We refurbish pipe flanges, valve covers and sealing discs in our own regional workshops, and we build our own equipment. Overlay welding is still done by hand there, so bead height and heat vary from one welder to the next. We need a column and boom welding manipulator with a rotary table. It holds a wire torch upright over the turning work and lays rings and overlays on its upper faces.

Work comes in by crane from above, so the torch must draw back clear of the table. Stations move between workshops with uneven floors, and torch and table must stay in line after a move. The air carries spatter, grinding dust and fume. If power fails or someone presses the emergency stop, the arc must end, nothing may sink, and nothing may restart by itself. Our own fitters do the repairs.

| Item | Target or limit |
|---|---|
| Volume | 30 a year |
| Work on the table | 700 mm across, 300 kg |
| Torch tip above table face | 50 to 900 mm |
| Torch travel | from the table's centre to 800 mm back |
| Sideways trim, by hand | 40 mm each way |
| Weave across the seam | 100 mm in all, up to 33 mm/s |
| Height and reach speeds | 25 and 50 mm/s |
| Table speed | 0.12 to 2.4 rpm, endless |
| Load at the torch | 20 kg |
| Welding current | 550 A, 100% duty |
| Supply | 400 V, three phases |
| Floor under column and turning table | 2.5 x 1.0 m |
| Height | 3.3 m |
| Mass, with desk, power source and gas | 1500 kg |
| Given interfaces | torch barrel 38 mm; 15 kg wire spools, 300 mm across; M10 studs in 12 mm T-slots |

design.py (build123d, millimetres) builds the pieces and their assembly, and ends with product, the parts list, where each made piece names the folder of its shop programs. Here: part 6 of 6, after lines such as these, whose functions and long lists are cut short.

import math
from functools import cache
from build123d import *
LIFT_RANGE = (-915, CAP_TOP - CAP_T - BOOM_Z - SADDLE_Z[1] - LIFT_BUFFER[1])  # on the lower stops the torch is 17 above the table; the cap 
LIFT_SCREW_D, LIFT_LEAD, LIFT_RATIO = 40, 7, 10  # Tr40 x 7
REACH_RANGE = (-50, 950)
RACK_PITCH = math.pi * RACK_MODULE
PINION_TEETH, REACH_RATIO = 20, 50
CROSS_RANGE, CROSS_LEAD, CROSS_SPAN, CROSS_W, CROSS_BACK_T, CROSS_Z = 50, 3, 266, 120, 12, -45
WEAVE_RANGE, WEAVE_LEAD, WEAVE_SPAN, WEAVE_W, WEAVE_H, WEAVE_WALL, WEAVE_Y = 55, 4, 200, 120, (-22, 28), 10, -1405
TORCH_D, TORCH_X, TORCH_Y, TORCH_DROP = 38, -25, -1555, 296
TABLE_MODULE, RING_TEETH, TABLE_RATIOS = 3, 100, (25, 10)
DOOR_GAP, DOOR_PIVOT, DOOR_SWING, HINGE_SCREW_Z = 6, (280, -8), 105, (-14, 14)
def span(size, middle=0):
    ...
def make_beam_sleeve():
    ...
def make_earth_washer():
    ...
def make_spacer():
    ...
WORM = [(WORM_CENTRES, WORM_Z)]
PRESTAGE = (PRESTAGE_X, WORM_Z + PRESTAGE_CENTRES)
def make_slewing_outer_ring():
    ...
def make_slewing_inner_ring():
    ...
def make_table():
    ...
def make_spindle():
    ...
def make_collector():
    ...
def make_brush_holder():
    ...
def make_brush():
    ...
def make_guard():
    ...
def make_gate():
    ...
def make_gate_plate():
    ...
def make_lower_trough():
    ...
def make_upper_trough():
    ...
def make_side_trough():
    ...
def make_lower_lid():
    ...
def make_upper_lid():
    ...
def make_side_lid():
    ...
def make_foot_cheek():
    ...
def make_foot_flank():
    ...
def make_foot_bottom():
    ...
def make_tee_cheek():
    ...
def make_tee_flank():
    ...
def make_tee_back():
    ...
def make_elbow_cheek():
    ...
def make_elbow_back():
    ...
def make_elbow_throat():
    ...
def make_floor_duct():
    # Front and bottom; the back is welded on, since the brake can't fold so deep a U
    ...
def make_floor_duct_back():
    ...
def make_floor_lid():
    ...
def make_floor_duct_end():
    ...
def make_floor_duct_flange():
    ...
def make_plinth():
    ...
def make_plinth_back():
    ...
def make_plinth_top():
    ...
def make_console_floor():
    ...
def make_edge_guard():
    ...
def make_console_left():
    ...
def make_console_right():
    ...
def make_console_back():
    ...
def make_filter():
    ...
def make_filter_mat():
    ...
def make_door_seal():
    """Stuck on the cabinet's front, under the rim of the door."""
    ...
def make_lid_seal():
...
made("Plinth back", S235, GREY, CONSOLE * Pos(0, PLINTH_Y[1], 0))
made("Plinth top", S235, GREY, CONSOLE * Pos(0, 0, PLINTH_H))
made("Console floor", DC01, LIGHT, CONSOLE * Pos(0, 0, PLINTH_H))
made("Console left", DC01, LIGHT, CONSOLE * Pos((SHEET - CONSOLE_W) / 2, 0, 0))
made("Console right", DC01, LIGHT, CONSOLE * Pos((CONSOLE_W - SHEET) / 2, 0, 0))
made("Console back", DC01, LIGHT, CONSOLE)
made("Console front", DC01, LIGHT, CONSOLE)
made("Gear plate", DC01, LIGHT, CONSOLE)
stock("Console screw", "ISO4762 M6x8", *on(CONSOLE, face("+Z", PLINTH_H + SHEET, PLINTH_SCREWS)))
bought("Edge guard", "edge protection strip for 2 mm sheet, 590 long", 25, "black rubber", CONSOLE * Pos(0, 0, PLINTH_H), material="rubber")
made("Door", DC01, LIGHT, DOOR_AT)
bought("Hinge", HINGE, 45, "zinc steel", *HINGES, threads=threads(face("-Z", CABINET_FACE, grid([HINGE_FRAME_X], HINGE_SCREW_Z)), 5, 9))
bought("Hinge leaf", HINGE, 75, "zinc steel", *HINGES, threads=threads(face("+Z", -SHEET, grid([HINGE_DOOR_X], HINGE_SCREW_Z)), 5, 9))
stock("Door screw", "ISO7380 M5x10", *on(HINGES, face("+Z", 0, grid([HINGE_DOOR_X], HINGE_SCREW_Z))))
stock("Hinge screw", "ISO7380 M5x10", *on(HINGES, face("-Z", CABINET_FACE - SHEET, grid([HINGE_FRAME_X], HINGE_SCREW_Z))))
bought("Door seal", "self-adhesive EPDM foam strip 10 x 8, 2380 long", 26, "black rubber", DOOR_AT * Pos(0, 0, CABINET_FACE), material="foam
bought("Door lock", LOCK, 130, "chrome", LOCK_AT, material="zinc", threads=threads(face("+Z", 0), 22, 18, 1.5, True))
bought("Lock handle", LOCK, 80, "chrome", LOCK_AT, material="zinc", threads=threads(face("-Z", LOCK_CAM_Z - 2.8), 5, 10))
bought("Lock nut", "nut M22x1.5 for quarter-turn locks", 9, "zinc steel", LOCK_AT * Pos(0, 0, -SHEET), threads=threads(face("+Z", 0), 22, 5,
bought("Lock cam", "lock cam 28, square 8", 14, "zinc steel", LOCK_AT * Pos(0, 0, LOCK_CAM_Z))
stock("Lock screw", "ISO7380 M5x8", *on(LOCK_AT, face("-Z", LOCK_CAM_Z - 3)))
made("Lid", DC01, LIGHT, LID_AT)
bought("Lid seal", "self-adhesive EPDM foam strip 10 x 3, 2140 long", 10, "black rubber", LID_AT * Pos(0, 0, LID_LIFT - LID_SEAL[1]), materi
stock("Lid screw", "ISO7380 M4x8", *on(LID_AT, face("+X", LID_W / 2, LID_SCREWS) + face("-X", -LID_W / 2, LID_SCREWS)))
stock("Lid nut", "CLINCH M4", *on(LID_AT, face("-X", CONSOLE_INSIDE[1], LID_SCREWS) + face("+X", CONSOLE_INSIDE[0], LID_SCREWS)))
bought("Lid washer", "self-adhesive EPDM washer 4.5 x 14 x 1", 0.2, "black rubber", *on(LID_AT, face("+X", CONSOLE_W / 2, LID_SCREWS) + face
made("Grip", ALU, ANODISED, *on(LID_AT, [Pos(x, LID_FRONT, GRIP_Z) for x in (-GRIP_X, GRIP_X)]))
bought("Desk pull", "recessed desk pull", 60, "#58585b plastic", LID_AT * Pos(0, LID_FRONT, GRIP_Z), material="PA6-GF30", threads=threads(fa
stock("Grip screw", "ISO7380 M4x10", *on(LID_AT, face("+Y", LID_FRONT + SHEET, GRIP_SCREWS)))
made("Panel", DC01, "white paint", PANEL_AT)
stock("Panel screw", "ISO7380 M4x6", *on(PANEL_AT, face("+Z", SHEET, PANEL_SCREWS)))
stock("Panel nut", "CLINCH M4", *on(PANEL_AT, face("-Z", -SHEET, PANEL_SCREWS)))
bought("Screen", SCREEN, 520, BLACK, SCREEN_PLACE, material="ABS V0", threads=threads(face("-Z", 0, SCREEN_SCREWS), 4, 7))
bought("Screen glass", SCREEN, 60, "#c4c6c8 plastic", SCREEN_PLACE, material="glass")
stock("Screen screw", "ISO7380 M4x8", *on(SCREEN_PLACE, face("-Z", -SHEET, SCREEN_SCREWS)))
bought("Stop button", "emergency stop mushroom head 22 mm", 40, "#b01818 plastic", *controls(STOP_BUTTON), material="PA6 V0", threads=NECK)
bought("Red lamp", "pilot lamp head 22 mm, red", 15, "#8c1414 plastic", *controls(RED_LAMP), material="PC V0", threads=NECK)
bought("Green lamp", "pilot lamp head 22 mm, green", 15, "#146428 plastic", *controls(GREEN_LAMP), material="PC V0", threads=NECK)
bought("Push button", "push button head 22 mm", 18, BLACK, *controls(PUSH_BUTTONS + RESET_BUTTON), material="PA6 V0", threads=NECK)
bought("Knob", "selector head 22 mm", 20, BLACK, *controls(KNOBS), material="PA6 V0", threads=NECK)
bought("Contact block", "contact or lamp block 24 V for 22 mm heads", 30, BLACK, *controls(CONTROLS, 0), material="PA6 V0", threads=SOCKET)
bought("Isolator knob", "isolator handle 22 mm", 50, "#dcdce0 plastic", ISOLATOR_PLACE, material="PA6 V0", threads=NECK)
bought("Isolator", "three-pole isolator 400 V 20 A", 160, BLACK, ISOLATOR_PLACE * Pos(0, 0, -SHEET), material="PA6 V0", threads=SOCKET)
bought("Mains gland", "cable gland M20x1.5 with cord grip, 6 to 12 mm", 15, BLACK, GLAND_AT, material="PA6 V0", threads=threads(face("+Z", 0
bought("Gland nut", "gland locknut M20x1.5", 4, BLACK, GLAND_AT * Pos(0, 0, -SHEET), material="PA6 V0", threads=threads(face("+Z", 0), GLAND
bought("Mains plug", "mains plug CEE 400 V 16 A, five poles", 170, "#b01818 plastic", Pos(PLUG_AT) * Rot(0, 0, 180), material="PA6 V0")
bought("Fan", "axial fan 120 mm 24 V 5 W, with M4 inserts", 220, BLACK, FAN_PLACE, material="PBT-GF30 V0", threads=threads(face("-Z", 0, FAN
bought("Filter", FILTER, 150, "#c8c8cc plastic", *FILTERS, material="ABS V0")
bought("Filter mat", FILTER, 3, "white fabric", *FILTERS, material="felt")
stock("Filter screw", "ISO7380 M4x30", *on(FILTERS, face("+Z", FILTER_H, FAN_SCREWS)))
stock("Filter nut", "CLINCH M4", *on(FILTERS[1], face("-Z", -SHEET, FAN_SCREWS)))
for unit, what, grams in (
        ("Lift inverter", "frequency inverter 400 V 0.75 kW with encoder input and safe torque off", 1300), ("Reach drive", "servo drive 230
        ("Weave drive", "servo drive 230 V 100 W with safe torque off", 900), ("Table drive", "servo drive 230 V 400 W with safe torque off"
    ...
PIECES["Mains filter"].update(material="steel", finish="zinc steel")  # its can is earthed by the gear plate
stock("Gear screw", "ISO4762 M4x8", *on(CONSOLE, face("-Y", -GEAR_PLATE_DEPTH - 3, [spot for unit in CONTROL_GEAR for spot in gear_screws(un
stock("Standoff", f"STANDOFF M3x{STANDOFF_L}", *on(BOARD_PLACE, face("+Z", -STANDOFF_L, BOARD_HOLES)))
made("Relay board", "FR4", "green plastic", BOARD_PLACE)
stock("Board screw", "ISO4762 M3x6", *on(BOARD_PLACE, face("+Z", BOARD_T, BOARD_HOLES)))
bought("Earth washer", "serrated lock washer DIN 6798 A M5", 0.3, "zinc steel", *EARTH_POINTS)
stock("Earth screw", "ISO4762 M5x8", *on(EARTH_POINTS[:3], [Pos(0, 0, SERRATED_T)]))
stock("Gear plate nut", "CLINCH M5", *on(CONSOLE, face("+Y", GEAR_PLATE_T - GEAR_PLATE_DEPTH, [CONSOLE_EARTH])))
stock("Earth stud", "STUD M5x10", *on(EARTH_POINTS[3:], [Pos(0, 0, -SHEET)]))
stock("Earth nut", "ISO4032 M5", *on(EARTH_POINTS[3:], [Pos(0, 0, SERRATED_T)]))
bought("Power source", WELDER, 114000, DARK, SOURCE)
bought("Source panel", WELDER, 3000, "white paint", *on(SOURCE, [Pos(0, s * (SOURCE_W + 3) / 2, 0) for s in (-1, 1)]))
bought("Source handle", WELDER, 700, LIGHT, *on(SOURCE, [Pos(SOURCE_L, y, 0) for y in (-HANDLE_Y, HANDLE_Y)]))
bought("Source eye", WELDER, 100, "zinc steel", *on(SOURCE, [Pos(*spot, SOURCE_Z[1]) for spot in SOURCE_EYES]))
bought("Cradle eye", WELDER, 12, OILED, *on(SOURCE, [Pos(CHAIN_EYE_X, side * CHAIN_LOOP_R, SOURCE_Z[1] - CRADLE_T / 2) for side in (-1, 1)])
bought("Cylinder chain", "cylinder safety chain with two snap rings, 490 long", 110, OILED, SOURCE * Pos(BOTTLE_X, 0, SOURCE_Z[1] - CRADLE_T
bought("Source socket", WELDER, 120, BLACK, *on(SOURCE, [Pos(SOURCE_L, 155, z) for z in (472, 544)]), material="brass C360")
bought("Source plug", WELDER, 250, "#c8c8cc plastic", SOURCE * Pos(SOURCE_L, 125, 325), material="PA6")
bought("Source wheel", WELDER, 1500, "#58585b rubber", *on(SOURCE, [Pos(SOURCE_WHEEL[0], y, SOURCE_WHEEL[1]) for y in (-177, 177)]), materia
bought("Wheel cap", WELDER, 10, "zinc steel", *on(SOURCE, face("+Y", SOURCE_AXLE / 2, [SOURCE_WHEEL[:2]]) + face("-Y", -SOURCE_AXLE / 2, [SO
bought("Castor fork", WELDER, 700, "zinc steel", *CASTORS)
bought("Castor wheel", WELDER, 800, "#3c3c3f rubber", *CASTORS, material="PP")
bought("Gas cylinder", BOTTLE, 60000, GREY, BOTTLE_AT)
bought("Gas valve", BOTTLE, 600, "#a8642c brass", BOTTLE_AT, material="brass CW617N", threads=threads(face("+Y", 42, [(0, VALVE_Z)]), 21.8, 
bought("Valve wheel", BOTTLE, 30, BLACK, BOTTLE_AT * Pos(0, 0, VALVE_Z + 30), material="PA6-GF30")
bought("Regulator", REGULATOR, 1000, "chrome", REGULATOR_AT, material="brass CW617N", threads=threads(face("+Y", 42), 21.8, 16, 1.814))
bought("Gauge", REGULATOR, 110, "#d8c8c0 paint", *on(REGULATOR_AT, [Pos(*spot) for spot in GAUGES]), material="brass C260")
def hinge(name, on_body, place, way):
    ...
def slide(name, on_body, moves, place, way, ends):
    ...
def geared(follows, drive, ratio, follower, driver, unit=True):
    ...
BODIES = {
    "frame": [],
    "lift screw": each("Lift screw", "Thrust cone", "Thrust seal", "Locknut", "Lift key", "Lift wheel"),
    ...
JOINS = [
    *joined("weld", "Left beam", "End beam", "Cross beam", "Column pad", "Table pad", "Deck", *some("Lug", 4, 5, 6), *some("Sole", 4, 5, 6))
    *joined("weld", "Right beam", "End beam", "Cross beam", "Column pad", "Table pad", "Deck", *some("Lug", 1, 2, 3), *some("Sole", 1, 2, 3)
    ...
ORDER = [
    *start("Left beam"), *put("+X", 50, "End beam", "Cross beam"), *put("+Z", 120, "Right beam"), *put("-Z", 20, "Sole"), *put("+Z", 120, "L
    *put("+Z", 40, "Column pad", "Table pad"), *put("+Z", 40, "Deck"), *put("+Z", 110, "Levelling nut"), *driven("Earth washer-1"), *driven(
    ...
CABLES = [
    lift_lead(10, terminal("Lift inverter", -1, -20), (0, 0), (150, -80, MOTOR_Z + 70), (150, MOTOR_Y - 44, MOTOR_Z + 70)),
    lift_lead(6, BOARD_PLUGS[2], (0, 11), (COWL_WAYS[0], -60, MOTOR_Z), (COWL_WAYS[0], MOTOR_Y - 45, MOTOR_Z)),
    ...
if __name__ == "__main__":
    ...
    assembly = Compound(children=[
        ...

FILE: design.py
        *copies("Home switch screw"),  # Home switch screw
        *copies("Slewing outer ring", make_slewing_outer_ring()),  # Slewing outer ring
        *copies("Slewing inner ring", make_slewing_inner_ring()),  # Slewing inner ring
        *copies("Outer ring screw"),  # Outer ring screw
        *copies("Inner ring screw"),  # Inner ring screw
        *copies("Table", make_table()),  # Table
        *copies("Home pin"),  # Home pin
        *copies("Spindle", make_spindle()),  # Spindle
        *copies("Spindle screw"),  # Spindle screw
        *copies("Collector", make_collector()),  # Collector
        *copies("Brush holder", make_brush_holder()),  # Brush holder
        *copies("Brush", make_brush()),  # Brush
        *copies("Brush screw"),  # Brush screw
        *copies("Guard", make_guard()),  # Guard
        *copies("Gate", make_gate()),  # Gate
        *copies("Gate plate", make_gate_plate()),  # Gate plate
        *copies("Guard screw"),  # Guard screw
        *copies("Spacer", make_spacer()),  # Spacer
        *copies("Lower trough", make_lower_trough()),  # Lower trough
        *copies("Upper trough", make_upper_trough()),  # Upper trough
        *copies("Side trough", make_side_trough()),  # Side trough
        *copies("Lower lid", make_lower_lid()),  # Lower lid
        *copies("Upper lid", make_upper_lid()),  # Upper lid
        *copies("Side lid", make_side_lid()),  # Side lid
        *copies("Foot cheek", make_foot_cheek()),  # Foot cheek
        *copies("Foot flank", make_foot_flank()),  # Foot flank
        *copies("Foot bottom", make_foot_bottom()),  # Foot bottom
        *copies("Tee cheek", make_tee_cheek()),  # Tee cheek
        *copies("Tee flank", make_tee_flank()),  # Tee flank
        *copies("Tee back", make_tee_back()),  # Tee back
        *copies("Elbow cheek", make_elbow_cheek()),  # Elbow cheek
        *copies("Elbow back", make_elbow_back()),  # Elbow back
        *copies("Elbow throat", make_elbow_throat()),  # Elbow throat
        *copies("Stay screw"),  # Stay screw
        *copies("Duct screw"),  # Duct screw
        *copies("Beam sleeve", make_beam_sleeve()),  # Beam sleeve
        *copies("Duct lid screw"),  # Duct lid screw
        *copies("Duct nut"),  # Duct nut
        *copies("Floor duct", make_floor_duct()),  # Floor duct
        *copies("Floor duct back", make_floor_duct_back()),  # Floor duct back
        *copies("Floor duct end", make_floor_duct_end()),  # Floor duct end
        *copies("Floor duct flange", make_floor_duct_flange()),  # Floor duct flange
        *copies("Floor lid", make_floor_lid()),  # Floor lid
        *copies("Floor lid screw"),  # Floor lid screw
        *copies("Floor duct nut"),  # Floor duct nut
        *copies("Plinth nut"),  # Plinth nut
        *copies("Plinth screw"),  # Plinth screw
        *copies("Plinth", make_plinth()),  # Plinth
        *copies("Plinth back", make_plinth_back()),  # Plinth back
        *copies("Plinth top", make_plinth_top()),  # Plinth top
        *copies("Console floor", make_console_floor()),  # Console floor
        *copies("Console left", make_console_left()),  # Console left
        *copies("Console right", make_console_right()),  # Console right
        *copies("Console back", make_console_back()),  # Console back
        *copies("Console front", make_console_front()),  # Console front
        *copies("Gear plate", make_gear_plate()),  # Gear plate
        *copies("Console screw"),  # Console screw
        *copies("Edge guard", make_edge_guard()),  # Edge guard
        *copies("Door", make_door()),  # Door
        *copies("Hinge", make_hinge()),  # Hinge
        *copies("Hinge leaf", make_hinge_leaf()),  # Hinge leaf
        *copies("Door screw"),  # Door screw
        *copies("Hinge screw"),  # Hinge screw
        *copies("Door seal", make_door_seal()),  # Door seal
        *copies("Door lock", make_door_lock()),  # Door lock
        *copies("Lock handle", make_lock_handle()),  # Lock handle
        *copies("Lock nut", make_lock_nut()),  # Lock nut
        *copies("Lock cam", make_lock_cam()),  # Lock cam
        *copies("Lock screw"),  # Lock screw
        *copies("Lid", make_lid()),  # Lid
        *copies("Lid seal", make_lid_seal()),  # Lid seal
        *copies("Lid screw"),  # Lid screw
        *copies("Lid nut"),  # Lid nut
        *copies("Lid washer", make_lid_washer()),  # Lid washer
        *copies("Grip", make_grip()),  # Grip
        *copies("Desk pull", make_desk_pull()),  # Desk pull
        *copies("Grip screw"),  # Grip screw
        *copies("Panel", make_panel()),  # Panel
        *copies("Panel screw"),  # Panel screw
        *copies("Panel nut"),  # Panel nut
        *copies("Screen", make_screen()),  # Screen
        *copies("Screen glass", make_screen_glass()),  # Screen glass
        *copies("Screen screw"),  # Screen screw
        *copies("Stop button", make_stop_button()),  # Stop button
        *copies("Red lamp", make_red_lamp()),  # Red lamp
        *copies("Green lamp", make_green_lamp()),  # Green lamp
        *copies("Push button", make_push_button()),  # Push button
        *copies("Knob", make_knob()),  # Knob
        *copies("Contact block", make_contact_block()),  # Contact block
        *copies("Isolator knob", make_isolator_knob()),  # Isolator knob
        *copies("Isolator", make_isolator()),  # Isolator
        *copies("Mains gland", make_mains_gland()),  # Mains gland
        *copies("Gland nut", make_gland_nut()),  # Gland nut
        *copies("Mains plug", make_mains_plug()),  # Mains plug
        *copies("Fan", make_fan()),  # Fan
        *copies("Filter", make_filter()),  # Filter
        *copies("Filter mat", make_filter_mat()),  # Filter mat
        *copies("Filter screw"),  # Filter screw
        *copies("Filter nut"),  # Filter nut
        *copies("Lift inverter", control_gear("Lift inverter")),  # Lift inverter
        *copies("Reach drive", control_gear("Reach drive")),  # Reach drive
        *copies("Weave drive", control_gear("Weave drive")),  # Weave drive
        *copies("Table drive", control_gear("Table drive")),  # Table drive
        *copies("Supply", control_gear("Supply")),  # Supply
        *copies("Mains filter", control_gear("Mains filter")),  # Mains filter
        *copies("Controller", control_gear("Controller")),  # Controller
        *copies("Safety relay", control_gear("Safety relay")),  # Safety relay
        *copies("Contactor", control_gear("Contactor")),  # Contactor
        *copies("Second contactor", control_gear("Second contactor")),  # Second contactor
        *copies("Breaker", control_gear("Breaker")),  # Breaker
        *copies("Terminal strip", control_gear("Terminal strip")),  # Terminal strip
        *copies("Inlet terminals", control_gear("Inlet terminals")),  # Inlet terminals
        *copies("Gear screw"),  # Gear screw
        *copies("Standoff"),  # Standoff
        *copies("Relay board", make_relay_board()),  # Relay board
        *copies("Board screw"),  # Board screw
        *copies("Earth washer", make_earth_washer()),  # Earth washer
        *copies("Earth screw"),  # Earth screw
        *copies("Gear plate nut"),  # Gear plate nut
        *copies("Earth stud"),  # Earth stud
        *copies("Earth nut"),  # Earth nut
        *copies("Power source", make_power_source()),  # Power source
        *copies("Source panel", make_source_panel()),  # Source panel
        *copies("Source handle", make_source_handle()),  # Source handle
        *copies("Source eye", make_source_eye()),  # Source eye
        *copies("Cradle eye", make_cradle_eye()),  # Cradle eye
        *copies("Cylinder chain", make_cylinder_chain()),  # Cylinder chain
        *copies("Source socket", make_source_socket()),  # Source socket
        *copies("Source plug", make_source_plug()),  # Source plug
        *copies("Source wheel", make_source_wheel()),  # Source wheel
        *copies("Wheel cap", make_wheel_cap()),  # Wheel cap
        *copies("Castor fork", make_castor_fork()),  # Castor fork
        *copies("Castor wheel", make_castor_wheel()),  # Castor wheel
        *copies("Gas cylinder", make_gas_cylinder()),  # Gas cylinder
        *copies("Gas valve", make_gas_valve()),  # Gas valve
        *copies("Valve wheel", make_valve_wheel()),  # Valve wheel
        *copies("Regulator", make_regulator()),  # Regulator
        *copies("Gauge", make_gauge()),  # Gauge
    ])

    product = {
        "name": "Column and boom welding station",
        "yearly": 30,

        "pieces": PIECES,
        "bodies": BODIES,
        "joins": JOINS,
        # Column and pedestal are lined up and bolted down first; their dowel holes are then reamed through both plates
        "tolerances": {"together": [["Column foot", "Column pad"], ["Pedestal floor", "Table pad"]]},
        "joints": [
            slide("lift", "frame", "saddle", SADDLE_AT, "+Z", LIFT_RANGE),
            hinge("lift screw", "frame", CAP_AT, "+Z"), hinge("lift rotor", "frame", GEARBOX_AT * Pos(0, *WORM[0]), "+X"),
            slide("reach", "saddle", "boom", BOOM_AT, "+Y", REACH_RANGE), hinge("reach pinion", "saddle", REACH_DRIVE_AT, "+X"), hinge("reach rotor", "saddle", REACH_DRIVE_AT, "+X"),
            {**slide("cross", "boom", "head", CROSS_AT, "+X", span(2 * CROSS_RANGE)), "holds_by": ["Cross nut-1", "Cross screw-1"]}, hinge("handwheel", "boom", CROSS_AT, "+X"),
            slide("weave", "head", "torch", WEAVE_AT, "+Y", span(2 * WEAVE_RANGE)), hinge("weave screw", "head", WEAVE_AT, "+Y"),
            hinge("table", "frame", TABLE_AT, "+Z"), hinge("table pinion", "frame", SHAFT_AT, "+Z"),
            hinge("table worm", "frame", TABLE_DRIVE_AT * Pos(0, *WORM[0]), "+Y"), hinge("table rotor", "frame", TABLE_DRIVE_AT * Pos(PRESTAGE[0], 0, PRESTAGE[1]), "+X"),
            {**hinge("lock", "door", LOCK_AT, "+Y"), "range": [0, 90], "holds_by": ["Lock cam-1", "Console front-1"]},  # the door's seal presses the cam on the cabinet's front
            {**hinge("door", "frame", DOOR_AT * Pos(DOOR_PIVOT[0], 0, DOOR_PIVOT[1]), "+Z"), "range": [0, DOOR_SWING], "after": {"lock": 90}, "holds_by": "hand"},
        ],
        "stops": [
            {"joint": "lift", "at": LIFT_RANGE[0], "between": ["Lift buffer-1", "Lift stop-1"]}, {"joint": "lift", "at": LIFT_RANGE[1], "between": ["Lift buffer-3", "Cap-1"]},
            {"joint": "reach", "at": REACH_RANGE[0], "between": ["Reach buffer-3", "Boom stop-2"]}, {"joint": "reach", "at": REACH_RANGE[1], "between": ["Reach buffer-1", "Boom stop-1"]},
            {"joint": "cross", "at": -CROSS_RANGE, "between": ["Carriage-1", "Stop collar-2"]}, {"joint": "cross", "at": CROSS_RANGE, "between": ["Cross nut-1", "Stop collar-1"]},
            {"joint": "weave", "at": -WEAVE_RANGE, "between": ["Weave carriage-1", "Weave pin-2"]}, {"joint": "weave", "at": WEAVE_RANGE, "between": ["Weave carriage-1", "Weave pin-1"]},
        ],
        "couples": [
            geared("lift screw", "lift", -360 / LIFT_LEAD, "Lift screw", "Lift nut"), geared("lift rotor", "lift screw", LIFT_RATIO, "Lift rotor", "Lift wheel"),
            geared("reach pinion", "reach", 360 / (RACK_PITCH * PINION_TEETH), "Reach pinion", "Rack", False), geared("reach rotor", "reach pinion", REACH_RATIO, "Reach rotor", "Reach carrier"),
            geared("handwheel", "cross", -360 / CROSS_LEAD, "Cross screw", "Cross nut"), geared("weave screw", "weave", -360 / WEAVE_LEAD, "Weave screw", "Weave nut"),
            geared("table pinion", "table", RING_TEETH / PINION_TEETH, "Table pinion", "Slewing inner ring", False),
            geared("table worm", "table pinion", TABLE_RATIOS[0], "Table worm", "Table wheel"), geared("table rotor", "table worm", TABLE_RATIOS[1], "Table rotor", "Table worm"),
        ],
        # Lift: 2.5 N m x 10 x 0.85 on Tr40x7 at 0.35. Reach: 0.64 N m x 50 x 0.9 on a radius of 20.
        # Weave: 0.32 N m on a lead of 4 at 0.9. Table: the worm gearbox's 65 N m x 5 x 0.95.
        "drives": [
            {"joint": "lift", "by": ["Lift stator-1", "Lift rotor-1"], "rated": 6500, "peak": 10000, "speed": 25, "brake": True},
            {"joint": "reach", "by": ["Reach stator-1", "Reach rotor-1"], "rated": 1400, "peak": 2000, "speed": 50},
            {"joint": "weave", "by": ["Weave stator-1", "Weave rotor-1"], "rated": 400, "peak": 1000, "speed": 33},
            {"joint": "table", "by": ["Table stator-1", "Table rotor-1"], "rated": 300, "peak": 450, "speed": 14.4},
        ],
        "tools": [{"on": "Torch neck-1", "at": [TORCH_X, TORCH_Y, RODS_Z - TORCH_DROP], "payload_kg": 20}],
        "carries": [{"on": ["Table-1"], "newtons": 3000}],
        "slings": [["Lift chain-1", "frame", "saddle"], ["Boom chain-1", "saddle", "boom"], ["Bellows-1", "boom", "head"], ["Bellows-2", "boom", "head"]],
        "bends": [["Door seal-1", "Door-1"]],
        "cables": CABLES,
        "order": ORDER,
        "show": [
            {"move": {"lift": -500, "reach": 520}, "seconds": 1.2}, {"move": {"lift": -890, "reach": 260, "cross": 25}, "seconds": 1.2},
            {"move": {"table": 90, "weave": 30, "reach": 220}, "seconds": 0.7, "steady": True}, {"move": {"table": 180, "weave": -30, "reach": 180}, "seconds": 0.7, "steady": True},
            {"move": {"table": 270, "weave": 30, "reach": 140}, "seconds": 0.7, "steady": True}, {"move": {"table": 360, "weave": 0, "reach": 100}, "seconds": 0.7, "steady": True},
            {"move": {"lift": 0, "reach": 0, "cross": 0}, "seconds": 1.3},
        ],
        "spec": {"grams": 1225000, "volts": 400, "loads": [{"on": "Torch holder-1", "newtons": 200, "way": [0, 0, -1]}, {"joint": "handwheel", "newton_metres": 5}]},
    }
